**Background**

We publish activity kits for children of eight and up: a book, with the parts of one working toy, in a retail box. We print, pack and sell; component makers deliver the parts. The next title needs a wired remote control car that the child builds and then drives on the living-room floor. The body must carry our full-colour artwork.

**Goals**

- Drives ahead and back, turns both ways and spins on the spot; stops when the child lets go.
- Runs at 0.15 to 0.5 m/s on a smooth floor, with at least 5 mm under everything but the wheels.
- Lead of at least 0.8 m between car and hand control.
- Built at home with household hand tools and craft glue. No soldering or crimping at home, and no hand push above 80 N.
- Looks substantial: the finished car is at least 180 mm long.

**Constraints**

- 50,000 kits a year. Parts, without cells and book, should cost no more than 7 dollars a kit.
- Every part, unassembled, fits our box of 302 × 251 × 63.5 mm.
- Car at most 240 × 220 × 120 mm; control at most 100 × 90 × 65 mm.
- Car, control and cells together at most 350 g.
- Rated 3 V from replaceable household cells, and 1.2 W into one stalled drive.
- Cells can be reached only with a tool. A short circuit in the wiring must not overheat it.
- A 20 N tug on the lead must not reach an electrical connection. Each driving control takes a 10 N thumb push.
- Dry indoor use. Toy standards EN 71-1, ASTM F963 and EN IEC 62115 apply.

---

**Turning without steering**

The car has to spin on the spot, and that settles the drive. A steered front axle needs pivots and an actuator of its own, and still can't spin. I drive the two rear wheels separately, each from its own reversing switch. One side running makes the car swing round; the two opposed make it spin.

The front wheels then get dragged sideways, so I want a short wheelbase and a wide track: 84 mm and 182 mm. Taking the car at 270 g, which is on the heavy side without the control, with half of it on the front wheels and a friction of 0.5, the drag is 0.66 N at 84 mm, or 56 N mm. Each drive has about 0.01 N m to spare for continuous running, which at a 27.5 mm wheel radius is 0.36 N. Two of them at 91 mm give 66 N mm. Grip sets the limit: with the other half of the weight on them, the rear wheels can pass on 0.66 × 91 = 60 N mm. So half the track must be longer than the wheelbase. In a spin the two front wheels also turn opposite ways, so one is pressed on the front rod and the other runs loose behind the rod's head.

A small 3 V motor at about 4,800 rpm would drive a 55 mm wheel at nearly 14 m/s. It needs gearing, and the cost aim rules out a gearbox of my own. I buy the common 48:1 right-angle gear motor: 100 rpm free, so π × 0.055 × 100/60 = 0.29 m/s. With 0.01 N m on both wheels it drops to about 0.2 m/s.

**Four wires, not six**

With the cells in the car, the lead would carry two supply wires up and four motor wires back. With the cells in the control, four motor wires are enough and the car is lighter. Each rocker is a bought two-pole switch that springs back to the middle. Crossed jumpers on its end tabs do the reversing, so there is no circuit board.

Two AA cells give the 3 V. Against 6 ohm in the motor, 0.23 in its pair of wires and 0.45 in cells and fuse, a stalled motor draws 0.45 A and takes 0.45² × 6 = 1.2 W. It gives 0.036 N m. Both stalled draw 0.84 A. A 0.9 A resettable fuse inside the bought battery case opens on a short, which draws over 4 A. At room temperature it holds through both stalls, but with only 7% to spare. What it holds in a warm, closed case must be asked of the maker, and a larger fuse chosen if that is under 0.84 A.

**A car that comes out of a flat box**

The body stands 97 mm from chin to roof and the box is 63.5 mm deep, so a formed plastic shell can't be packed. Folded card can, and it takes the artwork directly. A single blank for roof and both sides would be about 318 mm across the middle, too wide for the box. So the shell is a top skin, two sides and a rear panel, in 0.5 mm glossy card, with spoiler, mudguards and mirrors added. The longest blank, the top skin, is about 255 × 180 mm.

At 50,000 a year a steel-rule die pays for every card piece, and it asks for simple things: every sharp fold gets a crease with an inside radius of one thickness, and no hole is narrower than 3.2 mm. A slit for a 0.5 mm tongue can't be that wide and still hold, so each slit is 1.1 mm wide at its two ends and swells to 3.2 mm between them.

The chassis is a tray of 1.5 mm chipboard with 34 mm walls. A moulded tray would be stiffer, but it is a large tool for a part that a die cuts from sheet. Snap rivets in blue nylon close the corners and hold the shell. Card plus chipboard is 2 mm thick, and so are two layers of the control's 1 mm board, so one short rivet serves both.

**Pushing wheels onto cardboard**

The child's hardest job is to push the wheels on. The hub's bore is 1.97 mm for a knurled 2 mm axle, which I estimate needs about 65 N. That push must not land on a thin chassis wall with a slot in it. The gear motors are therefore screwed to the two ends of a chipboard box beam, 38 mm wide, that runs between them. At its tether holes the beam's two long walls have about 16 mm of height left, so 80 N gives 80/(2 × 1.5 × 16) = 1.7 MPa along the board. Its ends stand in slots in the floor, and four rivets hold its feet.

The gear motor ends in a flatted nylon shaft. Wheels with a flatted bore would need another mould, so a steel stub with a collar is pressed into the nylon shaft before packing. All four wheels then come from one polypropylene mould, with a thicker core pin for the loose one.

The front rod turns in a PVC tube that stands 4.2 mm out of each side and keeps the wheels off the card. The shaft slots open upward in the chassis and downward in the body, so drive and shell both drop straight in.

**Thumbs, tugs and dead cells**

The control is a folded tray with a lid, in 1 mm board, because the switches snap into that thickness. Under 10 N on each switch, 22 mm in from the side flaps that carry the lid, the lid alone would see about 30 MPa at its cut-outs. A 1.5 mm doubler glued beneath brings that to about 10 MPa.

The tether is knotted behind a 6 mm hole in the chassis' rear wall, and knotted again behind a cable tie in the control. Slack behind the knots lets the wired lid lift 48 mm. Connectors are crimped before packing and slide onto their tabs.

To change cells, the child presses a sprung finger in the tray's floor, swings the rear door up and draws the case out. Its cover is held by a captive screw. Two foam wedges press the case against its guides with about 10 N.

**Order of building**

Gear motors go on the beam. The shell is glued while it is open below, so every tab can be pinched. The chassis is folded and riveted, the beam dropped in, and the tether threaded, knotted and plugged on. The shell comes down and is riveted; then tube, rod and wheels follow. Each pressed wheel is pushed at its hub against a coin behind the far shaft or the rod's head. The control comes last. A hatch in the chassis floor gives access to the motor plugs. If a side runs backward, its two plugs are swapped.

**Against the brief**

- Ahead, back, stop on release: met on a smooth floor. Turns and spin: possible by the sums above, but with little margin; to be tested.
- Speed: met with fresh cells, about 0.2 m/s loaded and 0.29 m/s free; to be tested with worn ones.
- Ground clearance: met, 5.9 mm at the mudguards' front tips; the bumper has 10.5 mm.
- Lead: met, 0.9 m.
- Household tools, no soldering or crimping: met, with a screwdriver, a small spanner, scissors and a coin. Push under 80 N: to be tested, estimated at 65 N. A bore only 0.01 mm tighter would take about 87 N, so the fit must be eased or its tolerance agreed with the moulder first.
- Artwork: met, every piece of the shell is printed.
- Car: met, 212 × 200 × 108 mm. Control: met, about 90 × 78 × 55 mm over rivets, latch and tilted rockers.
- Box: met for every single piece; the packing of the whole set is still to be laid out.
- Mass: estimated at 310 g from the pieces' volumes and listed weights. A tenth more would still pass; to be weighed.
- 3 V and 1.2 W: met.
- Cells behind a tool: not shown yet. The cover's screw holds one end; a catch at the other isn't in the model and must be asked of the case's maker. Short circuit: the fuse covers it; to be tested.
- 20 N tug, 10 N thumb push and the toy standards: to be tested.
- Cost: not costed; quotes must settle the 7 dollars before release. Card, bought drives and switches, one wheel mould and a short rivet shared by car and control serve it.

Some weak spots stay open. The lid's two rivets have play, so the foam can lift the lid a little; that eases the foam's grip and takes some of the 2 mm by which the door's tongue catches. If the door can then spring open, the tongue must grow. The mudguard tips are thin card near the floor, and must be cut shorter if they bend below 5 mm. The fuse doesn't open on a stall, so a stall lasts until the child lets go of the rocker. How hot the motor gets has to be measured, and each motor given a cut-out if it is too hot for EN IEC 62115.

design.py (build123d, millimetres) builds the pieces and their assembly, and ends with product, the parts list, where each made piece names the folder of its shop programs. Part 1 of 2:

FILE: design.py
"""Wired remote control race car: a folded card body on a chipboard chassis, two geared rear wheels, and a hand control with two rockers."""

from math import asin, cos, degrees, radians, sin, tan

from build123d import *


# Boards; every fold is creased in the die, and has an inside radius of one thickness
CARD = 0.5  # glossy card of the body
BOARD = 1.0  # chipboard of the control
CHIPBOARD = 1.5  # chassis, bracket and battery pocket
CORNER_R = 2  # corners of tabs and flaps
SLOT_MIN = 3.2  # the narrowest hole that the die clears
SLIT_END, TONGUE_L = 2 * CARD + 0.1, 5  # a slit holds its tongue by its two narrow ends, and swells to SLOT_MIN between them

# Stance; the front axle lies over the origin and the nose points to -y
WHEEL_R = 27.5
WHEELBASE = 84
WHEEL_X = 85.5  # inner edge of each wheel
AXLE_D, AXLE_CHAMFER = 2, 0.3

# Body, on its outer faces
SIDE_X = 81
SILL_Z = 14.5
TAIL_Y = 123
COWL_Y, COWL_Z = -23, 68  # foot of the windscreen
SCREEN_L, SCREEN_ANGLE = 54, 40
BONNET_FLAT, BONNET_ANGLE = 18.5, 20
BONNET_R, BONNET_SWEEP = 68, 40
NOSE_FLAT = 2.5  # between the bonnet's curve and the bumper
CHIN_SAG = 4
ROOF_R, ROOF_ANGLE = 102, 17  # its slope where it leaves the windscreen
BELT_ANGLE = 2  # the belt line rises toward the tail
WINDOW_LEAN = 29
WING_CREASE, WING_FLAT = 4, 14  # each side is creased under the foot of the windscreen
WING_R, WING_SWEEP = 50, 52  # and then curves in toward the nose
BONNET_TAB = (-31, -39)  # y of the tab that tucks in behind each side
EAVES = 0.4  # the top skin stands over the sides
TAB = 10  # depth of the glue tabs
ROOF_TABS = (2, 26)  # where they lie on the roof's arc, from its crown
ROOF_TAB_SWEEP = 6
DECK_HOLE_D, DECK_HOLE_ANGLE = 10, 39  # for the tether
DECK_LAP = 13  # degrees of the roof's arc that the rear panel doubles, round the tether's hole
SPOILER_W, SPOILER_L, SPOILER_Z, SPOILER_LEAN = 155, 27, 77, 25
SPOILER_FOOT, SPOILER_TONGUE_X, SPOILER_TONGUE_W = 18, 45, 16
GUARD_Y, GUARD_Z, GUARD_R, GUARD_W = 82.5, 26.5, 31.5, 19  # rear mudguards
GUARD_FROM, GUARD_SWEEP = 50, 113
GUARD_TAIL, GUARD_SKIRT = 13, 31  # its straight ends
GUARD_TONGUE_FROM, GUARD_TONGUE_SWEEP = 97, 36  # goes through the side, and keeps the arch off the wheel
GUARD_TAB = 6
MIRROR_Y, MIRROR_UP = 0, 9.5  # its crease, on the window panel
MIRROR_NOSE, MIRROR_L, MIRROR_H, MIRROR_ANGLE = 6, 10, 12, 25
MIRROR_TONGUE_W = 5.5

# Wheel; z = 0 is its inner edge
WHEEL_W = 11
WHEEL_WALL = 1.5
SHUT_OFF = 3  # lean of the tread's inner face, where the mould's halves shut on each other in the notches
SPOKES = 18  # and as many tread fingers
RIM_R, RIM_Z = 21.4, 5  # where the dished web meets the rim
DISC_R, DISC_Z, DISC_STEP = 8.2, 3, 0.6
HUB_D, HUB_L = 4.6, 5.5
HUB_BORE = AXLE_D - 0.03  # goes on by hand with about 65 N; the axle's straight knurl carries the torque
FREE_BORE = AXLE_D + 0.2  # the left front wheel runs loose, so that the car can spin
HUB_HOLES, HUB_HOLE_D, HUB_HOLE_R = 8, 2, 5.4
NOTCH_W, NOTCH_OUTER_Z, NOTCH_INNER_Z = 4.2, 2.2, 6.6
SLOT = ((10, 0), (15, -3.5), (19.5, -16))  # radius and angle along a swept slot
SLOT_END_W, SLOT_W = 1.2, 2.1

# Snap rivets
RIVET_HOLE, RIVET_SHANK = 5, 4.8
RIVET_HEAD_D, RIVET_HEAD_H = 11, 2.2
RIVET_BARB, RIVET_POINT, RIVET_THICK = 5.9, 9, 2.4  # arrow behind the board
RIVET_STEM, RIVET_WING, RIVET_PLAY = 1.2, 0.8, 0.2  # square barbs, freed by pinching the wings; the play outlasts the boards' tolerance
RIVET_RAMP = 2  # the stem spans the holes of both boards and takes their shear; a ramp this long lines them up
SHORT_GRIP, LONG_GRIP = CARD + CHIPBOARD, 2 * CHIPBOARD

# Bought TT gear motor 1:48; z is the wheel's shaft, pointing outward from the case's parting, and the motor lies at -x
CASE_W, CASE_T, CASE_WALL = 22.5, 18.8, 1.2
CASE_FRONT, CASE_BACK, CASE_CORNER_R, CASE_EDGE_R = 11.3, -25.5, 5, 0.8
SEAT_L = 12
LUG_X, LUG_W, LUG_T = 14.3, 5.4, 3
MOUNT_X, MOUNT_Y, MOUNT_D = -20.5, 8.75, 3  # its two M3 holes
PEG_X, PEG_D, PEG_H = -11, 4, 2
SHAFT_D, SHAFT_FLATS, SHAFT_END, SHAFT_BORE, SHAFT_BORE_L = 5.4, 3.7, CASE_T / 2 + 9, 1.8, 7
SCREW_X, SCREW_Y = -22.2, 4.3
SCREW_D, SCREW_L, SCREW_HEAD_D, SCREW_HEAD_H = 2.2, 14, 4.2, 1.8
HOOK_X, HOOK_W, HOOK_H = -31, 3, 1
STRAP_W, STRAP_T = 9.5, 0.5
MOTOR_D, MOTOR_FLATS, MOTOR_L, MOTOR_CAP = 20.1, 15.1, 25, 5  # size 130
MOTOR_BOSS_D, MOTOR_BOSS_H = 8, 1.6
MOTOR_TAB_X, MOTOR_TAB_W, MOTOR_TAB_T, MOTOR_TAB_L = 7.4, 2.8, 0.5, 4  # 2.8 mm push-on tabs
WHEEL_RPM, STALL_TORQUE, MOTOR_OHMS = 100, 0.04, 6  # at 3 V, in N m; the car runs 0.29 m/s

# Steel stub between the gear motor's shaft and the wheel
STUB_D, STUB_L = SHAFT_BORE + 0.06, 6.5  # pressed into the shaft's bore at the factory
COLLAR_D, COLLAR_H = 3.5, 1  # both presses end on it
SHAFT_OUT_X = 94  # the stub stands out of the hub

# Chassis
CHASSIS_X = SIDE_X - CARD
CHASSIS_FRONT, CHASSIS_BACK, CHASSIS_TOP = -22, 116, 48
FLOOR_Z = 15.5  # its upper face
CORNER_FLAP, CORNER_RIVET_X, CORNER_RIVET_Z = 20, 68, 38  # flaps of the side walls are riveted to the end walls
HATCH_W, HATCH_L, HATCH_Y = 72, 32, 20  # the motors' plugs are reached from below
CASE_X = WHEEL_X - COLLAR_H - SHAFT_END
BRACKET_X = CASE_X - CASE_T / 2  # the gear motors are screwed to its two ends
BRACKET_Y, BRACKET_W, BRACKET_TOP = 74, 38, 44
BRACKET_FOOT_L, BRACKET_FOOT_W, BRACKET_RIVET_X, BRACKET_RIVET_Y = 100, 14, 40, 27
BRACKET_TONGUE_W, BRACKET_TONGUE_L = 32, 2.5  # each end stands in a slot of the floor
BOLT_D, BOLT_L, BOLT_HOLE, BOLT_HEAD_D, BOLT_HEAD_H = 3, 25, 3.4, 5.6, 2.4  # M3, ISO 7045
NUT_AF, NUT_HEX_H, NUT_H = 5.5, 2.4, 4  # M3, ISO 10511
PEG_HOLE = 4.5
BODY_RIVETS = ((15, 28), (106, 29))  # y and z, behind the wheels
SHAFT_SLOT = 7  # open upward in the chassis and downward in the body
TUBE_D, TUBE_BORE, TUBE_L = 4, 2.3, 2 * WHEEL_X - 0.6
ROD_END, ROD_HEAD_D, ROD_HEAD_H = WHEEL_X + HUB_L, 3.5, 0.8
TETHER_HOLE_D, TETHER_Z = 6, 30  # the tether's knot bears on the rear wall, and can't pass this hole

# Hand control; its origin is the middle of its underside, and the tether leaves toward -y
CONTROL_AT, CONTROL_TILT = (3, 296, 87), (14.5, -8.7, 10.8)
BOX_L, BOX_W, BOX_H = 86, 68, 45
NOTCH_L = 21
WIRE_HOLE_D, WIRE_HOLE_Z = 10, 10
BOX_RIVET_Y, BOX_RIVET_Z = (-21.5, 11), 20.5
FLAP_L, TUCK = 20, 10
LID_FLAP_Y, LID_FLAP_L = (-7, 29), BOX_H - 4 * BOARD
DOUBLER_L, DOUBLER_W, DOUBLER_Y = 79, 42, -9.5
DOOR_NOTCH, DOOR_TONGUE_W, DOOR_TONGUE_L = 10, 14, 2  # the lid folds down over the battery case as a door
KNOB_WINDOW_W, KNOB_WINDOW_H = 12, 18
LATCH_W, LATCH_ROOT, LATCH_WEB = 24, 14, 3.5  # a sprung finger of the floor catches the door's tongue
LATCH_RAMP_L, LATCH_RAMP = 6, 30  # its end is the lead-in, and the tab that a thumb presses down
LATCH_OPEN, DOOR_OPEN = 8, 100  # degrees
TIE_W, TIE_T, TIE_HEAD, TIE_WEB = 2.5, 1, 4.6, 3
TETHER_TIE, LEAD_TIE = (0, -21), (31, 3)  # x and y; both go round the floor and the pocket's foot
SWITCH_X, SWITCH_Y = 19.5, -7.5
BEZEL_L, BEZEL_W, BEZEL_H = 21, 15, 2
CUT_L, CUT_W = 19.2, 12.9  # standard cut-out of a 21 x 15 rocker switch
SWITCH_DEPTH = 12.5
ROCKER_L, ROCKER_W, ROCKER_H, ROCKER_DIP, ROCKER_TILT = 13.5, 9.6, 5.2, 1.1, 12
TAB_W, TAB_T, TAB_L, TAB_PITCH, TAB_ROW = 4.8, 0.8, 8, 7, 3.4  # 4.8 mm push-on tabs
LARGE_L, SMALL_L, BARREL_D, PLUG_GAP = 14, 10, 3.4, 1  # slide-on connectors
PLUG_SLEEVE = 1.5  # how far the sleeve stands past the crimp barrel
PACK_L, PACK_W, PACK_H, PACK_WALL, PACK_COVER = 67, 35, 18.5, 1.4, 5
CELL_D, CELL_L = 14.3, 50.3  # AA
CELL_X, CELL_PITCH, SPRING_L, CONTACT_T = -3.5, 15.4, 5, 0.4
POCKET_PLAY, POCKET_CHEEK_H, POCKET_CHEEK_L, POCKET_LIP = 0.4, 20, 7, 15  # the short cheeks leave the case's ends to the fingers
POCKET_FOOT_X, POCKET_FOOT_Y = 39, -30  # the foot doubles the floor
PAD_X, PAD_L, PAD_H, PAD_T = 24, 14, 8, 12  # PE foam of 45 kPa at 20 %; the two are squeezed 1.5 and press with 10 N
PAD_TOE, PAD_RAMP = 6, 15  # each stands on its cut edge, and leads the case in over a ramp
PACK_PULL = 35  # the case is pulled out backward to change the cells
FUSE_W, FUSE_L, FUSE_T, FUSE_PITCH, FUSE_LEG = 7.4, 12.2, 3, 5.1, 4  # radial PTC beside the case's switch
PACK_Y, PACK_Z = BOX_W / 2 - BOARD - 0.3, BOX_H - BOARD - CHIPBOARD - PACK_W / 2  # its back and its middle; its top lies against the lips
BAY_L, CELL_Z = CELL_L + SPRING_L + 2 * CONTACT_T, PACK_WALL + CELL_D / 2
KNOB_X, KNOB_TRAVEL, KNOB_BAY, LEAD_Y, LEAD_Z = PACK_L / 2 - 4.8, 3.2, 4.6, (8, 10.5), 4
LIP_Z = PACK_H - PACK_COVER + 2  # top of the case's lip
LOCK_AT, LOCK_Z, LOCK_BOSS_D = (KNOB_X, 13.2), PACK_H - 1.5, 5  # the cover's screw and the seat of its head
LOCK_D, LOCK_L, LOCK_PITCH, LOCK_HEAD_D, LOCK_HEAD_H = 2, 6, 0.4, 3.8, 1.4  # M2
WIRE_D = 1.2
BUNDLE, PAIR = 2 * WIRE_D - 0.1, WIRE_D - 0.1  # the ties squeeze the tether and the battery's leads
TIE_Z, PLUG_Z = BOARD + CHIPBOARD, BOX_H - SWITCH_DEPTH - PLUG_GAP - LARGE_L  # top of the doubled floor, and the barrels' lower ends
BUNDLE_KNOT, PAIR_KNOT = 2.4, 2  # a quarter of the height of each overhand knot

# Tether, 0.9 m between car and control; each place is x, y, z and how far the four wires lie from their middle
SLEEVE_D, SLEEVE_BORE, SLEEVE_L = 4.6, 3.6, 10
SLEEVE_AT, SLEEVE_WAY = (0, 171.5, 99.5), (0, 0.35, -0.94)
TIGHT = 0.7 * WIRE_D
TETHER_ARCH = ((0, 122, 100, 2.8), (0, 138, 111.5, 1.6), (0, 157, 113, 1.1), (0, 167, 108, TIGHT))  # over the spoiler
TETHER_SLACK = ((4, 178, 60, 1.2), (22, 184, 16, 1.2), (65, 172, 2.2, 1.2), (135, 170, 2.2, 1.2), (205, 215, 2.2, 1.2), (255, 280, 2.2, 1.2),
                (240, 335, 2.2, 1.2), (175, 330, 2.2, 1.2), (110, 285, 2.2, 1.2), (55, 245, 5, 1.2), (28, 200, 30, 1.2))
TETHER_RISE = ((14, 188, 62, 1.4), (10, 202, 80, 2.8), (10, 225, 83.5, 1.8), (9, 247, 86.5, 2.6))  # up to the control

# Slack in the control, as x, y, z and a heading: the battery case comes out, and the wired lid lifts 48, with 15 and more to spare
SERVICE_LOOP = ((0, 5.5, 10, 0, 0, 1), (0, 5.5, 32, 0, 0, 1), (0, -1, 38.5, 0, -1, 0), (0, -7.5, 32, 0, 0, -1))
LEAD_SLACK = ((31, 10.5, 36, -1, 0, 0), (0, 10.5, 38, -1, 0, 0), (-12, 10.5, 26, 0, 0, -1), (0, 10.5, 12, 1, 0, -0.4), (24, 10.5, 4.5, 1, 0, 0))
LEAD_LOOP = ((30, -19.5, 9, 0, 0, 1), (29, -18.5, 24, 0, 0, 1), (29, -12, 30.5, 0, 1, 0), (29, 1, 30.5, 0, 1, 0), (24, 7, 27, -1, 0, -1))


def polar(r, angle):
    return Vector(r * cos(radians(angle)), r * sin(radians(angle)))


def setback(angle, t):
    """How far the crease begins before the sharp corner of the outer faces."""
    return 2 * t * tan(radians(angle / 2))


# The body's profile, as (y, z) of its outer face
COWL = Vector(COWL_Y, COWL_Z)
BROW = COWL + polar(SCREEN_L, SCREEN_ANGLE)
ROOF_START = BROW + polar(setback(SCREEN_ANGLE - ROOF_ANGLE, CARD) + 2 * CARD, ROOF_ANGLE)
ROOF_CENTRE = ROOF_START + polar(ROOF_R, ROOF_ANGLE - 90)
ROOF_END_ANGLE = degrees(asin((TAIL_Y - 0.1 - ROOF_CENTRE.X) / ROOF_R))
BONNET_START = COWL - polar(BONNET_FLAT, BONNET_ANGLE)
BONNET_CENTRE = BONNET_START + polar(BONNET_R, BONNET_ANGLE - 90)
NOSE_ANGLE = BONNET_ANGLE + BONNET_SWEEP
NOSE = BONNET_CENTRE + polar(BONNET_R, 90 + NOSE_ANGLE) - polar(NOSE_FLAT, NOSE_ANGLE)

# The left front wing from above, as (x, y) of its outer face
WING_START = Vector(SIDE_X, COWL_Y) + polar(WING_FLAT, -90 - WING_CREASE)
WING_CENTRE = WING_START - polar(WING_R, -WING_CREASE)
WING_ANGLE = WING_CREASE + WING_SWEEP


def roof(angle, below=0.0):
    """(y, z) of the roof, that many degrees behind its crown."""
    return ROOF_CENTRE + polar(ROOF_R - below, 90 - angle)


def belt_z(y):
    return COWL_Z + (y - COWL_Y) * tan(radians(BELT_ANGLE))


def window_x(p):
    """Half width of the cabin at the profile point p."""
    return SIDE_X - (p.Y - belt_z(p.X)) * cos(radians(BELT_ANGLE)) * tan(radians(WINDOW_LEAN))


def wing_x(y):
    """Half width of the nose at y."""
    if y > WING_START.Y:
        return SIDE_X - max(COWL_Y - y, 0) * tan(radians(WING_CREASE))
    ahead = min(WING_CENTRE.Y - y, WING_R * sin(radians(WING_ANGLE)))
    return WING_CENTRE.X + (WING_R**2 - ahead**2) ** 0.5 - (WING_CENTRE.Y - ahead - y) * tan(radians(WING_ANGLE))


def under_bonnet(y):
    """Height at which the side ends under the bonnet."""
    below = CARD + 0.1
    if y > BONNET_START.X:
        return COWL_Z + (y - COWL_Y) * tan(radians(BONNET_ANGLE)) - below / cos(radians(BONNET_ANGLE))
    return BONNET_CENTRE.Y + ((BONNET_R - below) ** 2 - (y - BONNET_CENTRE.X) ** 2) ** 0.5


# Folding. A panel is sketched on its outer face and extruded inward; a positive angle folds inward.
def turned(plane, angle, t, radius):
    """The plane of the panel that follows a crease along the x axis of plane, and the crease's own axis."""
    axis = Axis(plane.origin + plane.z_dir * (t + radius if angle > 0 else -radius), plane.x_dir * (1 if angle > 0 else -1))
    origin = axis.position + (plane.origin - axis.position).rotate(Axis((0, 0, 0), axis.direction), abs(angle))
    return Plane(origin, plane.x_dir, plane.z_dir.rotate(Axis((0, 0, 0), axis.direction), abs(angle))), axis


def strip(plane, x0, x1, z0, z1):
    """An upright rectangle on the x axis of plane."""
    return Face(Wire.make_polygon([plane.from_local_coords(p) for p in ((x0, 0, z0), (x1, 0, z0), (x1, 0, z1), (x0, 0, z1))]))


def crease(plane, a, b, angle, t, radius=None):
    """Folds the board at its edge a-b, which has the panel on its right. Gives the next panel's plane: origin at a, x along the edge."""
    a, b = plane.from_local_coords(Vector(a)), plane.from_local_coords(Vector(b))
    edge = Plane(a, b - a, plane.z_dir)
    following, axis = turned(edge, angle, t, radius or t)
    revolve(strip(edge, 0, (b - a).length, 0, t), axis, abs(angle))
    return following


def bow(plane, radius, sweep, edges):
    """Curves the card inward from the x axis of plane, between the two edges that edges(angle) gives. Gives the next panel's plane."""
    steps = [sweep * k / 10 for k in range(11)]
    following, axis = turned(plane, sweep, CARD, radius - CARD)
    planes = [plane] + [turned(plane, a, CARD, radius - CARD)[0] for a in steps[1:]]
    outline = Solid.make_loft([strip(p, *edges(a), -1, CARD + 1).outer_wire() for p, a in zip(planes, steps)])
    add(Solid.revolve(strip(plane, -200, 200, 0, CARD), sweep, axis) & outline)
    return following


def panel(plane, corners, t):
    """A flat panel with straight edges."""
    with BuildSketch(plane) as outline:
        Polygon(*corners, align=None)
    extrude(outline.sketch, t, dir=plane.z_dir)


def flap(plane, length, depth, t, slant=0.0):
    """A flap with rounded free corners, on the plane that a crease gives."""
    with BuildSketch(plane) as outline:
        Polygon((0, 0), (length, 0), (length - slant, depth), (slant, depth), align=None)
        fillet(outline.vertices().group_by(Axis.Y)[-1], CORNER_R)
    extrude(outline.sketch, t, dir=plane.z_dir)


def punch(plane, d, *places):
    """Round holes through the board that lies on plane."""
    with BuildSketch(plane) as holes:
        with Locations(*places):
            Circle(d / 2)
    extrude(holes.sketch, 2, both=True, mode=Mode.SUBTRACT)


def window(plane, w, h, *places, r=0.3):
    """Rectangular cut-outs through the board that lies on plane."""
    with BuildSketch(plane) as holes:
        with Locations(*places):
            RectangleRounded(w, h, r)
    extrude(holes.sketch, 2, both=True, mode=Mode.SUBTRACT)


def slit(plane, a, b, sag=0.0):
    """Takes a tongue that lies on the right of the edge a-b; sag bows that edge to the left."""
    a, b = Vector(a), Vector(b)
    right = (b - a).normalized().rotate(Axis.Z, -90)
    middle = (a + b) / 2 - right * sag
    with BuildSketch(plane) as hole:
        with BuildLine():
            ThreePointArc(a, middle, b) if sag else Line(a, b)
            Line(b, b + right * SLIT_END)
            ThreePointArc(b + right * SLIT_END, middle + right * SLOT_MIN, a + right * SLIT_END)
            Line(a + right * SLIT_END, a)
        make_face()
    extrude(hole.sketch, 2, both=True, mode=Mode.SUBTRACT)


def tie_slots(plane):
    """Two slots for each of the control's ties, with a web between them."""
    window(plane, SLOT_MIN, SLOT_MIN, *[(x + s * (TIE_WEB + SLOT_MIN) / 2, y) for x, y in (TETHER_TIE, LEAD_TIE) for s in (-1, 1)])


# Body
def deck_plane():
    """Touches the rear deck at the tether's hole."""
    deck, out = roof(DECK_HOLE_ANGLE), polar(1, 90 - DECK_HOLE_ANGLE)
    return Plane((0, deck.X, deck.Y), z_dir=(0, out.X, out.Y))


def make_top_skin():
    cowl_angle, brow_angle, nose_angle = SCREEN_ANGLE - BONNET_ANGLE, SCREEN_ANGLE - ROOF_ANGLE, 90 - NOSE_ANGLE
    cowl_back, nose_back = setback(cowl_angle, CARD) / 2, setback(nose_angle, CARD)
    top = SCREEN_L - setback(brow_angle, CARD)
    wide, narrow = SIDE_X + EAVES, window_x(BROW) + EAVES
    down = polar(1, SCREEN_ANGLE - 90)
    screen = Plane((0, COWL.X, COWL.Y), (-1, 0, 0), (0, down.X, down.Y))

    def roof_edges(angle):
        half = window_x(roof(angle - ROOF_ANGLE)) + EAVES
        return narrow - half, narrow + half

    def bonnet_edges(angle):
        half = wing_x((BONNET_CENTRE + polar(BONNET_R - CARD, 90 + BONNET_ANGLE + angle)).X) + EAVES
        return wide - half, wide + half

    with BuildPart() as skin:
        panel(screen, [(-wide, cowl_back), (wide, cowl_back), (narrow, top), (-narrow, top)], CARD)
        # roof
        brow = crease(screen, (-narrow, top), (narrow, top), brow_angle, CARD)
        left, right = roof_edges(0)
        panel(brow, [(0, 0), (2 * narrow, 0), (right, 2 * CARD), (left, 2 * CARD)], CARD)
        bow(brow.shift_origin(brow.from_local_coords((0, 2 * CARD))), ROOF_R, ROOF_ANGLE + ROOF_END_ANGLE, roof_edges)
        punch(deck_plane(), DECK_HOLE_D, (0, 0))
        # bonnet
        bonnet = crease(screen, (wide, cowl_back), (-wide, cowl_back), -cowl_angle, CARD)
        flat = BONNET_FLAT - cowl_back
        right = bonnet_edges(0)[1]
        near, far = [Vector(wing_x(y) - CARD - 0.1 - setback(90, CARD), (COWL_Y - y) / cos(radians(BONNET_ANGLE)) - cowl_back) for y in BONNET_TAB]
        edge = [(wide, 0), (wing_x(BONNET_TAB[0]) + EAVES, near.Y - 1), (near.X, near.Y), (far.X, far.Y), (right - wide, flat)]
        panel(bonnet, [(wide + u, v) for u, v in edge] + [(wide - u, v) for u, v in reversed(edge)], CARD)
        for a, b in (((wide + far.X, far.Y), (wide + near.X, near.Y)), ((wide - near.X, near.Y), (wide - far.X, far.Y))):
            flap(crease(bonnet, a, b, 90, CARD), (far - near).length, TAB, CARD, slant=1.5)
        nose = bow(bonnet.shift_origin(bonnet.from_local_coords((0, flat))), BONNET_R, BONNET_SWEEP, bonnet_edges)
        # bumper
        left, right = bonnet_edges(BONNET_SWEEP)
        half, lip = wing_x(NOSE.X + CARD) + EAVES, NOSE_FLAT - nose_back
        panel(nose, [(left, 0), (right, 0), (wide + half, lip), (wide - half, lip)], CARD)
        bumper = crease(nose, (wide - half, lip), (wide + half, lip), nose_angle, CARD)
        drop = NOSE.Y - nose_back - SILL_Z
        with BuildSketch(bumper):
            with BuildLine():
                Polyline((0, drop), (0, 0), (2 * half, 0), (2 * half, drop))
                ThreePointArc((2 * half, drop), (half, drop + CHIN_SAG), (0, drop))
            make_face()
        extrude(amount=CARD, dir=bumper.z_dir)
    return skin.part


def belt_edge():
    """Ends of the belt line's crease on the side, as (y, z)."""
    drop = setback(WINDOW_LEAN, CARD)
    return [Vector(y, belt_z(y) - drop) for y in (COWL_Y + 3.5, TAIL_Y - 3)]


def window_plane():
    """Outer face of the right window panel; x runs back along the belt line."""
    a, b = belt_edge()
    return turned(Plane((-SIDE_X, a.X, a.Y), (0, b.X - a.X, b.Y - a.Y), (1, 0, 0)), WINDOW_LEAN, CARD, CARD)[0]


def make_right_side():
    side, cabin = Plane.YZ.offset(-SIDE_X), window_plane()
    front, back = belt_edge()
    tail, cowl_back = TAIL_Y - CARD - setback(90, CARD), setback(WING_CREASE, CARD)
    foot, cowl = (COWL_Y + cowl_back, SILL_Z), (COWL_Y + cowl_back, under_bonnet(COWL_Y))

    def on_cabin(p):
        q = cabin.to_local_coords(Vector(-window_x(p), p.X, p.Y))
        return Vector(q.X, q.Y)

    def tab_root(p, q):
        """Crease of a tab that lies under the top skin from p to q, and its angle."""
        angle = cabin.z_dir.get_angle(Vector(0, q.Y - p.Y, p.X - q.X))
        a, b = on_cabin(p), on_cabin(q)
        shift = (b - a).normalized().rotate(Axis.Z, -90) * setback(angle, CARD)
        return a + shift, b + shift, angle

    def wing_top(angle):
        return under_bonnet(WING_CENTRE.Y - WING_R * sin(radians(WING_CREASE + angle))) - SILL_Z

    under_screen = [COWL + polar(s, SCREEN_ANGLE) + polar(CARD, SCREEN_ANGLE - 90) for s in (12, SCREEN_L - 6)]
    pillar = tab_root(*under_screen)  # the pillar is a glued tab, so that every blank fits the kit's box
    tabs = [tab_root(roof(a - ROOF_TAB_SWEEP / 2, CARD), roof(a + ROOF_TAB_SWEEP / 2, CARD)) for a in ROOF_TABS]
    arc = [on_cabin(roof(a, 2 * CARD)) for a in (-ROOF_ANGLE, (ROOF_TABS[0] - ROOF_ANGLE) / 2, sum(ROOF_TABS) / 2, (ROOF_TABS[1] + ROOF_END_ANGLE) / 2,
                                                 ROOF_END_ANGLE - 2)]
    with BuildPart() as part:
        panel(side, [foot, (tail, SILL_Z), (tail, back.Y), back, front, cowl], CARD)
        punch(side, TUBE_D + 0.6, (0, WHEEL_R))
        punch(side, RIVET_HOLE, *BODY_RIVETS)
        window(side, SHAFT_SLOT, 2 * (WHEEL_R - SILL_Z) + SHAFT_SLOT, (WHEELBASE, SILL_Z), r=SHAFT_SLOT / 2 - 0.1)
        middle, half = GUARD_TONGUE_FROM + GUARD_TONGUE_SWEEP / 2, GUARD_TONGUE_SWEEP / 2 + 0.3
        slit(side, *[Vector(GUARD_Y, GUARD_Z) + polar(GUARD_R + 0.1, middle + s * half) for s in (1, -1)], sag=GUARD_R * (1 - cos(radians(half))))
        # window panel and its tabs
        crease(side, front, back, WINDOW_LEAN, CARD)
        with BuildSketch(cabin):
            with BuildLine():
                Polyline(arc[4], ((back - front).length, 0), (0, 0), (0, 1.5), *pillar[:2], arc[0])
                ThreePointArc(arc[0], arc[1], tabs[0][0])
                Line(*tabs[0][:2])
                ThreePointArc(tabs[0][1], arc[2], tabs[1][0])
                Line(*tabs[1][:2])
                ThreePointArc(tabs[1][1], arc[3], arc[4])
            make_face()
        extrude(amount=CARD, dir=cabin.z_dir)
        slit(cabin, *[(MIRROR_Y - MIRROR_NOSE - 0.1 - front.X, MIRROR_UP + s * (MIRROR_TONGUE_W / 2 + 0.1)) for s in (-1, 1)])
        for a, b, angle in (pillar, *tabs):
            flap(crease(cabin, a, b, angle, CARD), (b - a).length, TAB, CARD, slant=2)
        # flange for the rear panel
        flap(crease(side, (tail, back.Y), (tail, SILL_Z), 90, CARD), back.Y - SILL_Z, TAB, CARD, slant=3)
        # front wing and its flange behind the bumper
        wing, flat = crease(side, foot, cowl, WING_CREASE, CARD), WING_FLAT - cowl_back
        panel(wing, [(0, 0), (cowl[1] - SILL_Z, 0), (wing_top(0), flat), (0, flat)], CARD)
        tip = bow(wing.shift_origin(wing.from_local_coords((0, flat))), WING_R, WING_SWEEP, lambda a: (0, wing_top(a)))
        reach = (tip.origin.Y - NOSE.X - CARD) / cos(radians(WING_ANGLE)) - setback(90 - WING_ANGLE, CARD)
        high = NOSE.Y - SILL_Z - CARD
        panel(tip, [(0, 0), (wing_top(WING_SWEEP), 0), (high, reach), (0, reach)], CARD)
        flap(crease(tip, (0, reach), (high, reach), 90 - WING_ANGLE, CARD), high, TAB, CARD, slant=1)
    return part.part


def make_left_side():
    with BuildPart() as part:
        add(mirror(make_right_side(), Plane.YZ, mode=Mode.PRIVATE))
    return part.part


def spoiler_tongues(play=0.0):
    """The two ends of each tongue on the lower edge of the spoiler's foot, as x."""
    return [(x + SPOILER_TONGUE_W / 2 + play, x - SPOILER_TONGUE_W / 2 - play) for x in (-SPOILER_TONGUE_X, SPOILER_TONGUE_X)]


def make_rear_panel():
    slope = ROOF_END_ANGLE - 0.5  # where its flap begins to follow the roof
    start, back = roof(slope, CARD), setback(90 - slope, CARD)
    flat = (TAIL_Y - start.X) / cos(radians(slope))
    top, half, flange = start.Y - flat * sin(radians(slope)) - back, SIDE_X - CARD, SIDE_X - 2 * TAB
    rear = Plane.XZ.offset(-TAIL_Y)
    with BuildPart() as part:
        panel(rear, [(-half, SILL_Z), (half, SILL_Z), (half, top - 1), (flange, top), (-flange, top), (-half, top - 1)], CARD)
        for ends in spoiler_tongues(0.1):
            slit(rear, *[(x, SPOILER_Z - SPOILER_FOOT - SLIT_END) for x in ends])
        deck = crease(rear, (-flange, top), (flange, top), 90 - slope, CARD)
        panel(deck, [(0, 0), (2 * flange, 0), (2 * flange, flat - back), (0, flat - back)], CARD)
        bow(deck.shift_origin(deck.from_local_coords((0, flat - back))), ROOF_R - CARD, DECK_LAP, lambda a: (a, 2 * flange - a))
        punch(deck_plane(), DECK_HOLE_D, (0, 0))
    return part.part


def make_spoiler():
    foot, half, low = Plane.XZ.offset(-TAIL_Y - CARD), SPOILER_W / 2, SPOILER_Z - SPOILER_FOOT
    with BuildPart() as part:
        panel(foot, [(5 - half, low), (half - 5, low), (half, SPOILER_Z), (-half, SPOILER_Z)], CARD)
        for a, b in spoiler_tongues():
            flap(crease(foot, (a, low), (b, low), 90, CARD), SPOILER_TONGUE_W, TONGUE_L, CARD, slant=0.5)
        blade = crease(foot, (-half, SPOILER_Z), (half, SPOILER_Z), -SPOILER_LEAN, CARD)
        panel(blade, [(0, 0), (SPOILER_W, 0), (SPOILER_W, SPOILER_L), (0, SPOILER_L)], CARD)
    return part.part


def make_right_mudguard():
    start, inward = Vector(GUARD_Y, GUARD_Z) + polar(GUARD_R, GUARD_FROM), polar(-1, GUARD_FROM)
    tail = Plane((-SIDE_X, start.X, start.Y), (1, 0, 0), (0, inward.X, inward.Y))
    root, gap = -setback(90, CARD), -0.1
    with BuildPart() as part:
        with BuildSketch(tail) as outline:
            Polygon((gap, 0), (-GUARD_W, 0), (-GUARD_W, -GUARD_TAIL), (root, -GUARD_TAIL), (root, -3.5), align=None)
            fillet(outline.vertices().group_by(Axis.X)[0].sort_by(Axis.Y)[0], 6)
        extrude(amount=CARD, dir=tail.z_dir)
        skirt = crease(tail, (-GUARD_W, 0), (TONGUE_L, 0), GUARD_SWEEP, CARD, GUARD_R - CARD)
        # of what stands in past the side, only the tongue is left
        with BuildSketch(Plane((gap - SIDE_X, GUARD_Y, GUARD_Z), (0, 1, 0), (1, 0, 0))):
            Circle(GUARD_R + 1)
            Polygon((0, 0), *[polar(2 * GUARD_R, GUARD_TONGUE_FROM + a) for a in (0, GUARD_TONGUE_SWEEP)], align=None, mode=Mode.SUBTRACT)
        extrude(amount=2 * TONGUE_L, mode=Mode.SUBTRACT)
        fillet(part.edges().filter_by(GeomType.LINE).group_by(Axis.X)[-1], CORNER_R)
        flap(crease(tail, (root, -3.5), (root, -GUARD_TAIL), 90, CARD), GUARD_TAIL - 3.5, GUARD_TAB, CARD, slant=1)
        inner, tab_end = GUARD_W + root, GUARD_SKIRT / 2 + 1
        with BuildSketch(skirt):
            with BuildLine():
                Polyline((0, 0), (GUARD_W + gap, 0), (inner, 3.5), (inner, GUARD_SKIRT))
                Spline((inner, GUARD_SKIRT), (GUARD_W / 3, GUARD_SKIRT * 0.68), (0, 0), tangents=((-1, 0), (0, -1)))
            make_face()
        extrude(amount=CARD, dir=skirt.z_dir)
        flap(crease(skirt, (inner, tab_end), (inner, 3.5), 90, CARD), tab_end - 3.5, GUARD_TAB, CARD, slant=1)
    return part.part


def make_left_mudguard():
    with BuildPart() as part:
        add(mirror(make_right_mudguard(), Plane.YZ, mode=Mode.PRIVATE))
    return part.part


def make_mirror():
    half, neck, nose = MIRROR_H / 2 - 1, MIRROR_TONGUE_W / 2, setback(90, CARD) - MIRROR_NOSE
    with BuildPart() as part:
        with BuildSketch():
            with BuildLine():
                Line((-half, 0), (half, 0))
                SagittaArc((half, 0), (neck, nose), 0.5)
                Line((neck, nose), (-neck, nose))
                SagittaArc((-neck, nose), (-half, 0), 0.5)
            make_face()
        extrude(amount=CARD, dir=(0, 0, 1))
        flap(crease(Plane.XY, (neck, nose), (-neck, nose), -90, CARD), MIRROR_TONGUE_W, TONGUE_L, CARD, slant=0.3)
        blade = crease(Plane.XY, (-half, 0), (half, 0), MIRROR_ANGLE, CARD)
        with BuildSketch(blade):
            with BuildLine():
                Line((0, 0), (2 * half, 0))
                SagittaArc((2 * half, 0), (2 * half + 1, MIRROR_L), -0.3)
                Line((2 * half + 1, MIRROR_L), (-1, MIRROR_L))
                SagittaArc((-1, MIRROR_L), (0, 0), -0.3)
            make_face()
        extrude(amount=CARD, dir=blade.z_dir)
    return part.part


# Wheels and front axle
def wheel_underside():
    """The wheel's inner face as (r, z), from the hub to the inner edge of the tread."""
    web, rim = DISC_Z - DISC_STEP - WHEEL_WALL, RIM_R + WHEEL_WALL
    shoulder = (WHEEL_R - WHEEL_WALL - (WHEEL_W - 4.5) * tan(radians(SHUT_OFF)), WHEEL_W - 4.5)
    with BuildLine() as line:
        Polyline((HUB_D / 2, 0), (HUB_D / 2 + 0.05, DISC_Z - 1.9), (DISC_R - 1, DISC_Z - 1.9), (DISC_R, web), (rim - 0.2, RIM_Z - WHEEL_WALL + 0.3),
                 (rim + 0.4, WHEEL_W - 2.6))
        ThreePointArc((rim + 0.4, WHEEL_W - 2.6), (rim + 1.1, WHEEL_W - 1.8), (rim + 2, WHEEL_W - 2))
        RadiusArc((rim + 2, WHEEL_W - 2), shoulder, 5.5)
        Line(shoulder, (WHEEL_R - WHEEL_WALL, 0))
    return line.line


def tread_notch(bottom):
    """A U that opens toward the wheel's outer face, with 2 degrees of draft."""
    half = lambda z: NOTCH_W / 2 + (z - WHEEL_W / 2) * tan(radians(2))
    start, top = bottom + NOTCH_W / 2 - 0.1, WHEEL_W + 1
    with BuildSketch(Plane.YZ) as notch:
        with BuildLine():
            Polyline((-half(start), start), (-half(top), top), (half(top), top), (half(start), start))
            ThreePointArc((half(start), start), (0, bottom + 0.2), (-half(start), start))
        make_face()
    return notch.sketch


def wheel_with(bore):
    with BuildPart() as wheel:
        with BuildSketch(Plane.XZ):
            with BuildLine():
                add(wheel_underside())
                Polyline((WHEEL_R - WHEEL_WALL, 0), (WHEEL_R, 0), (WHEEL_R - 0.15, WHEEL_W - 4.5))
                RadiusArc((WHEEL_R - 0.15, WHEEL_W - 4.5), (RIM_R + 3, WHEEL_W - 0.1), -5)
                RadiusArc((RIM_R + 3, WHEEL_W - 0.1), (RIM_R + 0.5, WHEEL_W - 1.8), -2)
                Polyline((RIM_R + 0.5, WHEEL_W - 1.8), (RIM_R, RIM_Z), (DISC_R + 0.2, DISC_Z - DISC_STEP), (DISC_R, DISC_Z), (HUB_D / 2, DISC_Z),
                         (HUB_D / 2 - 0.2, HUB_L),
                         (bore / 2, HUB_L), (bore / 2, 0.5), (bore / 2 + 0.3, 0), (HUB_D / 2, 0))
            make_face()
        revolve(axis=Axis.Z)
        # tread: deep notches in the outer wall, shallow ones in the inner
        split_r = RIM_R + WHEEL_WALL + 0.7
        deep = extrude(Pos(split_r) * tread_notch(NOTCH_OUTER_Z), WHEEL_R + 1 - split_r, dir=(1, 0, 0), mode=Mode.PRIVATE)
        shallow = extrude(Pos(split_r) * tread_notch(NOTCH_INNER_Z), 4, dir=(-1, 0, 0), mode=Mode.PRIVATE)
        with PolarLocations(0, SPOKES):
            add(deep + shallow, mode=Mode.SUBTRACT)
        # swept slots between the spokes
        a, b, c = (polar(*p) for p in SLOT)
        path = Edge.make_three_point_arc(a, b, c)
        across = [(path % s).rotate(Axis.Z, 90) * w / 2 for s, w in ((0, SLOT_END_W), (0.5, SLOT_W), (1, SLOT_END_W))]
        with BuildSketch(mode=Mode.PRIVATE) as slot:
            with BuildLine():
                for s in (1, -1):
                    ThreePointArc(a + across[0] * s, path @ 0.5 + across[1] * s, c + across[2] * s)
                ThreePointArc(a + across[0], a - (path % 0) * SLOT_END_W / 2, a - across[0])
                ThreePointArc(c + across[2], c + (path % 1) * SLOT_END_W / 2, c - across[2])
            make_face()
        with BuildSketch():
            with PolarLocations(0, SPOKES):
                add(slot.sketch)
            with PolarLocations(HUB_HOLE_R, HUB_HOLES):
                Circle(HUB_HOLE_D / 2)
        extrude(amount=WHEEL_W, dir=(0, 0, 1), mode=Mode.SUBTRACT)
    return wheel.part


def make_wheel():
    return wheel_with(HUB_BORE)


def make_free_wheel():
    return wheel_with(FREE_BORE)


def axle(profile):
    with BuildPart() as part:
        with BuildSketch(Plane.XZ):
            Polygon(*profile, align=None)
        revolve(axis=Axis.Z)
    return part.part


def axle_profile(tip, tip_d, collar, collar_d, collar_h, end=None):
    """(r, z) round an axle with a chamfered tip and a collar; beyond the collar it ends, or runs on to a second tip."""
    c, top = AXLE_CHAMFER, collar + collar_h
    beyond = [(collar_d / 2, top), (AXLE_D / 2, top), (AXLE_D / 2, end - c), (AXLE_D / 2 - c, end)] if end else [(collar_d / 2, top - c), (collar_d / 2 - c, top)]
    return [(0, tip), (tip_d / 2 - c, tip), (tip_d / 2, tip + c), (tip_d / 2, collar), (collar_d / 2, collar), *beyond, (0, end or top)]


# The rod's head keeps the free wheel on; the other wheel is home when the tip is flush with its hub
ROD_PROFILE = axle_profile(-ROD_END, AXLE_D, ROD_END + 0.3, ROD_HEAD_D, ROD_HEAD_H)
STUB_PROFILE = axle_profile(-STUB_L, STUB_D, 0, COLLAR_D, COLLAR_H, SHAFT_OUT_X - WHEEL_X + COLLAR_H)


def make_front_rod():  # its knurl is left plain, as on the output shaft
    return axle(ROD_PROFILE)


def make_output_shaft():  # z = 0 is the end of the gear motor's own shaft
    return axle(STUB_PROFILE)


def make_axle_tube():
    with BuildPart() as tube:
        with BuildSketch():
            Circle(TUBE_D / 2)
            Circle(TUBE_BORE / 2, mode=Mode.SUBTRACT)
        extrude(amount=TUBE_L / 2, both=True)
    return tube.part


# Chassis
BRACKET_RIVETS = [(s * BRACKET_RIVET_X, BRACKET_Y + k * BRACKET_RIVET_Y) for s in (-1, 1) for k in (-1, 1)]


def make_chassis():
    t, back = CHIPBOARD, setback(90, CHIPBOARD)
    floor = Plane.XY.offset(FLOOR_Z - t)
    half, front, rear, foot = CHASSIS_X - back, CHASSIS_FRONT + back, CHASSIS_BACK - back, FLOOR_Z - t + back
    inset, low = t + 0.05, 3.5  # the corner flaps lie inside the end walls, above their creases
    high, long = CHASSIS_TOP - foot, rear - front - 2 * inset
    with BuildPart() as chassis:
        panel(floor, [(-half, front), (half, front), (half, rear), (-half, rear)], t)
        window(floor, HATCH_W, HATCH_L, (0, HATCH_Y), r=8)
        window(floor, SLOT_MIN, BRACKET_TONGUE_W + 0.4, *[(s * (BRACKET_X + 0.1 - SLOT_MIN / 2), BRACKET_Y) for s in (-1, 1)])
        punch(floor, RIVET_HOLE, *BRACKET_RIVETS)
        for a, b in (((-half, front + inset), (-half, rear - inset)), ((half, rear - inset), (half, front + inset))):
            side = crease(floor, a, b, 90, t)
            panel(side, [(0, 0), (long, 0), (long, high), (0, high)], t)
            for p, q in (((0, low), (0, high)), ((long, high), (long, low))):
                flap(crease(side, p, q, 90, t), high - low, CORNER_FLAP, t)
        for a, b in (((-half, rear), (half, rear)), ((half, front), (-half, front))):
            flap(crease(floor, a, b, 90, t), 2 * half, high, t)
        for s in (-1, 1):
            wall = Plane.YZ.offset(s * (CHASSIS_X - t / 2))
            punch(wall, TUBE_D + 0.1, (0, WHEEL_R))
            punch(wall, RIVET_HOLE, *BODY_RIVETS)
            window(wall, SHAFT_SLOT, 2 * (CHASSIS_TOP - WHEEL_R) + SHAFT_SLOT, (WHEELBASE, CHASSIS_TOP), r=SHAFT_SLOT / 2 - 0.1)
        for y in (CHASSIS_FRONT + t, CHASSIS_BACK - t):
            punch(Plane.XZ.offset(-y), RIVET_HOLE, (-CORNER_RIVET_X, CORNER_RIVET_Z), (CORNER_RIVET_X, CORNER_RIVET_Z))
        punch(Plane.XZ.offset(t - CHASSIS_BACK), TETHER_HOLE_D, (0, TETHER_Z))
    return chassis.part


def make_motor_bracket():  # a box beam between the gear motors: its long walls take a push on the rear wheels edgewise
    t, back = CHIPBOARD, setback(90, CHIPBOARD)
    top = Plane((0, BRACKET_Y, BRACKET_TOP), (-1, 0, 0), (0, 0, -1))
    x, y, wide, strut = BRACKET_X - back, BRACKET_W / 2 - back, BRACKET_W / 2, BRACKET_X - t - 0.05
    deep, tongue, neck = BRACKET_TOP - back - FLOOR_Z, BRACKET_TONGUE_W / 2, BRACKET_X - back - 4
    end_wall = [(y, 0), (wide, 3), (wide, deep), (tongue, deep), (tongue, deep + t), (tongue - 1, deep + BRACKET_TONGUE_L)]
    long_wall = [(neck, 0), (strut, 3), (strut, deep - back)]
    with BuildPart() as bracket:
        panel(top, [(-x, -y), (x, -y), (x, y), (-x, y)], t)
        for a, b in (((-x, -y), (-x, y)), ((x, y), (x, -y))):
            panel(crease(top, a, b, 90, t), [(y + u, v) for u, v in end_wall] + [(y - u, v) for u, v in reversed(end_wall)], t)
        for a, b in (((-neck, y), (neck, y)), ((neck, -y), (-neck, -y))):
            wall = crease(top, a, b, 90, t)
            panel(wall, [(neck + u, v) for u, v in long_wall] + [(neck - u, v) for u, v in reversed(long_wall)], t)
            punch(wall, TETHER_HOLE_D, (neck, BRACKET_TOP - back - TETHER_Z))
            flap(crease(wall, *[(neck + s * BRACKET_FOOT_L / 2, deep - back) for s in (-1, 1)], -90, t), BRACKET_FOOT_L, BRACKET_FOOT_W, t)
        punch(Plane.XY.offset(FLOOR_Z), RIVET_HOLE, *BRACKET_RIVETS)
        for s in (-1, 1):
            end = Plane.YZ.offset(s * BRACKET_X)
            punch(end, BOLT_HOLE, *[(WHEELBASE + MOUNT_X, WHEEL_R + k * MOUNT_Y) for k in (-1, 1)])
            punch(end, PEG_HOLE, (WHEELBASE + PEG_X, WHEEL_R))
    return bracket.part


def rivet(grip):
    """Domed head on z = 0; two wings spring back from the point and catch behind the boards."""
    point, r = -grip - RIVET_POINT, RIVET_SHANK / 2
    with BuildPart() as part:
        with BuildSketch(Plane.XZ):
            with BuildLine():
                Polyline((0, RIVET_HEAD_H), (0, point), (r - 1.2, point), (r - 0.1, point + 1.8), (RIVET_BARB / 2, -grip - 0.8),
                         (RIVET_BARB / 2, -grip - RIVET_PLAY), (r, -grip - RIVET_PLAY), (r, 0),
                         (RIVET_HEAD_D / 2, 0.05), (RIVET_HEAD_D / 2, 0.7))
                RadiusArc((RIVET_HEAD_D / 2, 0.7), (RIVET_HEAD_D / 2 - 1, 1.4), -1.5)
                SagittaArc((RIVET_HEAD_D / 2 - 1, 1.4), (0, RIVET_HEAD_H), -0.15)
            make_face()
        revolve(axis=Axis.Z)
        stem, flat, inner = RIVET_STEM / 2, RIVET_THICK / 2, RIVET_BARB / 2 - RIVET_WING - 0.1
        with Locations(*[(k * (stem + r), s * (flat + r), 1 - grip) for k in (-1, 1) for s in (-1, 1)]):
            Box(2 * r, 2 * r, RIVET_POINT + 2, align=(Align.CENTER, Align.CENTER, Align.MAX), mode=Mode.SUBTRACT)
        with BuildSketch(Plane.YZ):  # the stem narrows only behind the boards
            Polygon((r, -grip), (flat, -grip - RIVET_RAMP), (flat, point - 1), (2 * r, point - 1), (2 * r, -grip), align=None)
            mirror(about=Plane.YZ)
        extrude(amount=r, both=True, mode=Mode.SUBTRACT)
        with BuildSketch(Plane.XZ):
            with BuildLine():
                Polyline((stem, point + 2.5), (stem, -0.3), (r + 1, -0.3), (r + 1, -1.3), (inner - 0.4, -1.3), (inner - 0.4, -grip - 0.1),
                         (inner, -grip - 1), (stem + 1, point + 2.5))
                ThreePointArc((stem + 1, point + 2.5), (stem + 0.5, point + 2), (stem, point + 2.5))
            make_face()
            mirror(about=Plane.YZ)
        extrude(amount=r + 1, both=True, mode=Mode.SUBTRACT)
    return part.part


def make_short_rivet():
    return rivet(SHORT_GRIP)


def make_long_rivet():
    return rivet(LONG_GRIP)


# Gear motor, bought as one unit; its gears are left out
def boss(d, z0, z1, at=(0, 0), mode=Mode.ADD):
    """A round boss or hole between z0 and z1."""
    with Locations((*at, (z0 + z1) / 2)):
        Cylinder(d / 2, abs(z1 - z0), mode=mode)


def case_half():
    """What both halves share: box, motor seat, strap hook, end lug and M3 holes. The parting is z = 0."""
    seat_top = MOTOR_FLATS / 2 + CASE_WALL
    with BuildPart() as half:
        with BuildSketch() as outline:
            with Locations(((CASE_FRONT + CASE_BACK) / 2, 0)):
                Rectangle(CASE_FRONT - CASE_BACK, CASE_W)
            fillet(outline.vertices().group_by(Axis.X)[-1], CASE_CORNER_R)
        extrude(amount=CASE_T / 2)
        fillet(half.faces().sort_by(Axis.Z)[-1].edges(), CASE_EDGE_R)
        with BuildSketch(Plane.YZ.offset(CASE_BACK)):
            Circle(CASE_W / 2 - 0.1)
            Rectangle(CASE_W, seat_top, align=(Align.CENTER, Align.MIN), mode=Mode.INTERSECT)
            add(motor_section(0), mode=Mode.SUBTRACT)
        extrude(amount=-SEAT_L)
        with Locations((HOOK_X, 0, seat_top)):
            Box(HOOK_W, HOOK_W, HOOK_H, align=(Align.CENTER, Align.CENTER, Align.MIN))
        with BuildSketch():
            with Locations((LUG_X - 0.5, 0)):
                RectangleRounded(LUG_W + 1, LUG_W, 0.6)
        extrude(amount=LUG_T / 2)
        for at in ((MOUNT_X, -MOUNT_Y), (MOUNT_X, MOUNT_Y), (LUG_X, 0)):
            boss(MOUNT_D, 0, CASE_T / 2, at, Mode.SUBTRACT)
        boss(SHAFT_D + 0.2, 0, CASE_T / 2 - CASE_WALL, mode=Mode.SUBTRACT)
    return half.part


def make_outer_case():
    with BuildPart() as case:
        add(case_half())
        boss(SHAFT_D + 0.2, 0, CASE_T / 2, mode=Mode.SUBTRACT)
        for s in (-1, 1):
            boss(SCREW_D, 0, CASE_T / 2, (SCREW_X, s * SCREW_Y), Mode.SUBTRACT)
            boss(SCREW_HEAD_D + 0.2, CASE_T / 2 - SCREW_HEAD_H - 0.2, CASE_T / 2, (SCREW_X, s * SCREW_Y), Mode.SUBTRACT)
    return case.part


def make_inner_case():  # drawn with its parting down, like the outer half
    with BuildPart() as case:
        add(case_half())
        boss(PEG_D, CASE_T / 2, CASE_T / 2 + PEG_H, (PEG_X, 0))
        for s in (-1, 1):
            boss(SCREW_D, 0, CASE_T / 2 - CASE_WALL, (SCREW_X, s * SCREW_Y), Mode.SUBTRACT)
    return case.part


def make_gear_shaft():  # the gear motor's flatted nylon shaft
    with BuildPart() as shaft:
        boss(SHAFT_D, CASE_WALL + 0.1 - CASE_T / 2, CASE_T / 2)
        with BuildSketch(Plane.XY.offset(CASE_T / 2)):
            Circle(SHAFT_D / 2)
            Rectangle(SHAFT_FLATS, SHAFT_D + 1, mode=Mode.INTERSECT)
        extrude(amount=SHAFT_END - CASE_T / 2)
        boss(SHAFT_BORE, SHAFT_END - SHAFT_BORE_L, SHAFT_END, mode=Mode.SUBTRACT)
    return shaft.part


def make_motor_strap():
    end = CASE_BACK - MOTOR_L - MOTOR_BOSS_H
    back = Plane((end - STRAP_T, 0, 0), (0, 1, 0), (1, 0, 0))
    w, h = STRAP_W / 2, MOTOR_FLATS / 2 + CASE_WALL - STRAP_T
    with BuildPart() as strap:
        panel(back, [(-w, -h), (w, -h), (w, h), (-w, h)], STRAP_T)
        for a, b in (((-w, h), (w, h)), ((w, -h), (-w, -h))):
            leg, hook = crease(back, a, b, 90, STRAP_T), HOOK_X - end - STRAP_T
            flap(leg, STRAP_W, hook + HOOK_W + 1.5, STRAP_T)
            window(leg, HOOK_W + 0.4, HOOK_W + 0.4, (w, hook))
    return strap.part


def motor_section(inset):
    """The motor's flatted can."""
    with BuildSketch(mode=Mode.PRIVATE) as section:
        Circle((MOTOR_D - inset) / 2)
        Rectangle(MOTOR_D + 1, MOTOR_FLATS - inset, mode=Mode.INTERSECT)
    return section.sketch

def make_motor():  # size 130; its front face is z = 0
    with BuildPart() as motor:
        extrude(motor_section(0), MOTOR_CAP - MOTOR_L)
        fillet(motor.faces().sort_by(Axis.Z)[-1].edges(), 0.9)
        extrude(Pos(Z=MOTOR_CAP - MOTOR_L) * motor_section(0.4), -MOTOR_CAP)
        boss(MOTOR_BOSS_D, -MOTOR_L, -MOTOR_L - MOTOR_BOSS_H)
        with Locations(*[(s * MOTOR_TAB_X, 0, -MOTOR_L - MOTOR_TAB_L / 2) for s in (-1, 1)]):
            Box(MOTOR_TAB_T, MOTOR_TAB_W, MOTOR_TAB_L)
    return motor.part


def pan_screw(d, length, point, head_d, head_h):
    """Pan head with a cross recess, bearing on z = 0."""
    with BuildPart() as screw:
        with BuildSketch(Plane.XZ):
            with BuildLine():
                Polyline((0.3 * head_d, head_h), (0, head_h), (0, -length), (d / 2 - point, -length), (d / 2, point - length), (d / 2, 0), (head_d / 2, 0),
                         (head_d / 2, 0.4 * head_h))
                SagittaArc((head_d / 2, 0.4 * head_h), (0.3 * head_d, head_h), -0.2)
            make_face()
        revolve(axis=Axis.Z)
        with Locations((0, 0, head_h)):
            Box(d, d / 4, head_h, mode=Mode.SUBTRACT)
            Box(d / 4, d, head_h, mode=Mode.SUBTRACT)
    return screw.part


def make_case_screw():
    return pan_screw(SCREW_D, SCREW_L, 0.9, SCREW_HEAD_D, SCREW_HEAD_H)


def make_motor_screw():
    return pan_screw(BOLT_D, BOLT_L, 0.35, BOLT_HEAD_D, BOLT_HEAD_H)


def make_motor_nut():  # its nylon ring keeps it on as the chipboard settles
    with BuildPart() as nut:
        with BuildSketch():
            RegularPolygon(NUT_AF / 2, 6, major_radius=False)
        extrude(amount=NUT_HEX_H)
        boss(NUT_AF - 0.3, NUT_HEX_H, NUT_H)
        chamfer(nut.faces().sort_by(Axis.Z)[-1].edges(), 0.4)
        boss(BOLT_D, 0, NUT_H, mode=Mode.SUBTRACT)
    return nut.part


# Hand control
def make_control_tray():
    t, back = BOARD, setback(90, BOARD)
    x, y, rear, high = BOX_L / 2 - back, BOX_W / 2 - back, BOX_W / 2, BOX_H - back
    with BuildPart() as tray:
        panel(Plane.XY, [(-x, -y), (x, -y), (x, rear), (-x, rear)], t)
        # the door's latch, cut free from the floor on both sides
        finger, tip = LATCH_W / 2, rear + LATCH_WEB
        panel(Plane.XY, [(-finger, rear), (finger, rear), (finger, tip), (-finger, tip)], t)
        window(Plane.XY, SLOT_MIN, 2 * (rear - LATCH_ROOT), (-finger - SLOT_MIN / 2, rear), r=SLOT_MIN / 2 - 0.1)
        window(Plane.XY, DOOR_TONGUE_W + 1, SLOT_MIN, (0, rear + 0.1 - SLOT_MIN / 2))
        flap(crease(Plane.XY, (-finger, tip), (finger, tip), -LATCH_RAMP, t), LATCH_W, LATCH_RAMP_L, t, slant=1)
        # one end wall; the other is its mirror image
        end = crease(Plane.XY, (-x, -y), (-x, rear), 90, t)
        panel(end, [(0, 0), (y + rear, 0), (y + rear, high), (-back, high), (-back, 1)], t)
        punch(end, RIVET_HOLE, *[(y + v, BOX_RIVET_Z - back) for v in BOX_RIVET_Y])
        # front wall, whose flaps lie inside the end walls
        inner = x - t - 0.05
        front = crease(Plane.XY, (inner, -y), (-inner, -y), 90, t)
        panel(front, [(0, 0), (2 * inner, 0), (2 * inner, high), (0, high)], t)
        punch(front, WIRE_HOLE_D, (inner, WIRE_HOLE_Z - back))
        low = 3.5
        wing = crease(front, (2 * inner, high - t), (2 * inner, low), 90, t)
        flap(wing, high - t - low, FLAP_L, t)
        punch(wing, RIVET_HOLE, (BOX_H - t - BOX_RIVET_Z, BOX_RIVET_Y[0] + y))
        split(bisect_by=Plane.YZ, keep=Keep.BOTTOM)
        mirror(about=Plane.YZ)
        tie_slots(Plane.XY)
    return tray.part


def make_control_lid():
    t, back = BOARD, setback(90, BOARD)
    top = Plane((0, 0, BOX_H), (-1, 0, 0), (0, 0, -1))
    wide, x, front, rear = BOX_L / 2 - t, BOX_L / 2 - t - back, t - BOX_W / 2, BOX_W / 2 - back
    (y0, y1), tuck, notch, half = LID_FLAP_Y, x - 5, NOTCH_L / 2, wide - 0.2
    with BuildPart() as lid:
        side = [(notch, BOX_W / 2 - NOTCH_L), (notch, rear), (half, rear), (half, rear - 1), (x, y1), (x, y0), (wide, y0 - 4), (wide, front),
                (tuck + 4, front), (tuck, front + back)]
        panel(top, side + [(-u, v) for u, v in reversed(side)], t)
        window(top, CUT_W, CUT_L, (-SWITCH_X, SWITCH_Y), (SWITCH_X, SWITCH_Y))
        flap(crease(top, (tuck, front + back), (-tuck, front + back), 90, t), 2 * tuck, TUCK, t, slant=2)
        for a, b in (((-x, y0), (-x, y1)), ((x, y1), (x, y0))):
            wing = crease(top, a, b, 90, t)
            flap(wing, y1 - y0, LID_FLAP_L, t, slant=3)
            punch(wing, RIVET_HOLE, (abs(BOX_RIVET_Y[1] - a[1]), BOX_H - back - BOX_RIVET_Z))
        # the door hangs on a crease each side of the notch; its tongue stands in the tray's latch
        crease(top, (notch, rear), (half, rear), 90, t)
        door, floor, tongue = crease(top, (-half, rear), (-notch, rear), 90, t), BOX_H - back - t, DOOR_TONGUE_W / 2
        edge = [(notch, DOOR_NOTCH), (notch, 0), (half, 0), (half, floor - 0.2), (tongue, floor - 0.2), (tongue - 1, floor + DOOR_TONGUE_L)]
        panel(door, [(half - u, v) for u, v in edge] + [(half + u, v) for u, v in reversed(edge)], t)
        window(door, KNOB_WINDOW_W, KNOB_WINDOW_H, (half - KNOB_X, BOX_H - back - PACK_Z), r=CORNER_R)
    return lid.part


def make_lid_doubler():  # carries the thumbs' force across the lid
    with BuildPart() as doubler:
        with BuildSketch():
            with Locations((0, DOUBLER_Y)):
                RectangleRounded(DOUBLER_L, DOUBLER_W, CORNER_R)
        extrude(amount=CHIPBOARD)
        window(Plane.XY, CUT_W + 0.8, CUT_L + 2.4, (-SWITCH_X, SWITCH_Y), (SWITCH_X, SWITCH_Y))
    return doubler.part


def make_battery_pocket():  # stands on its foot; its cheeks and its two lips guide the battery case
    t, half, floor = CHIPBOARD, PACK_L / 2 + POCKET_PLAY - CHIPBOARD, Plane.XY.offset(BOARD)
    toe, high = PACK_Y - PACK_H - 2 * t, BOX_H - 2 * BOARD - 4 * t
    a, b = half - NOTCH_L / 2 - 2, half + NOTCH_L / 2 + 2
    foot = [(half, toe), (POCKET_FOOT_X, toe - 3), (POCKET_FOOT_X, POCKET_FOOT_Y)]
    with BuildPart() as pocket:
        panel(floor, foot + [(-u, v) for u, v in reversed(foot)], t)
        tie_slots(floor)
        wall = crease(floor, (-half, toe), (half, toe), 90, t)
        panel(wall, [(0, 0), (2 * half, 0), (2 * half, high), (b, high), (b - 1, high - 3), (a + 1, high - 3), (a, high), (0, high)], t)
        for u in (0, b):
            flap(crease(wall, (u, high), (u + a, high), -90, t), a, POCKET_LIP, t)
        for low, top in (((0, 2), (0, 2 + POCKET_CHEEK_H)), ((2 * half, 2 + POCKET_CHEEK_H), (2 * half, 2))):
            flap(crease(wall, low, top, -90, t), POCKET_CHEEK_H, POCKET_CHEEK_L, t)
    return pocket.part


def make_battery_pad():
    with BuildPart() as pad:
        with BuildSketch():
            Polygon((0, 0), (PAD_L, 0), (PAD_L, PAD_H), ((PAD_H - PAD_TOE) / tan(radians(PAD_RAMP)), PAD_H), (0, PAD_TOE), align=None)
        extrude(amount=PAD_T)
    return pad.part


def make_fuse():  # built into the battery case; the tips of its legs are z = 0
    with BuildPart() as fuse:
        with Locations((0, 0, FUSE_LEG + FUSE_L / 2)):
            Box(FUSE_W, FUSE_T, FUSE_L)
        fillet(fuse.edges(), 0.7)
        for s in (-1, 1):
            boss(0.5, 0, FUSE_LEG + 1, (s * FUSE_PITCH / 2, 0))
    return fuse.part
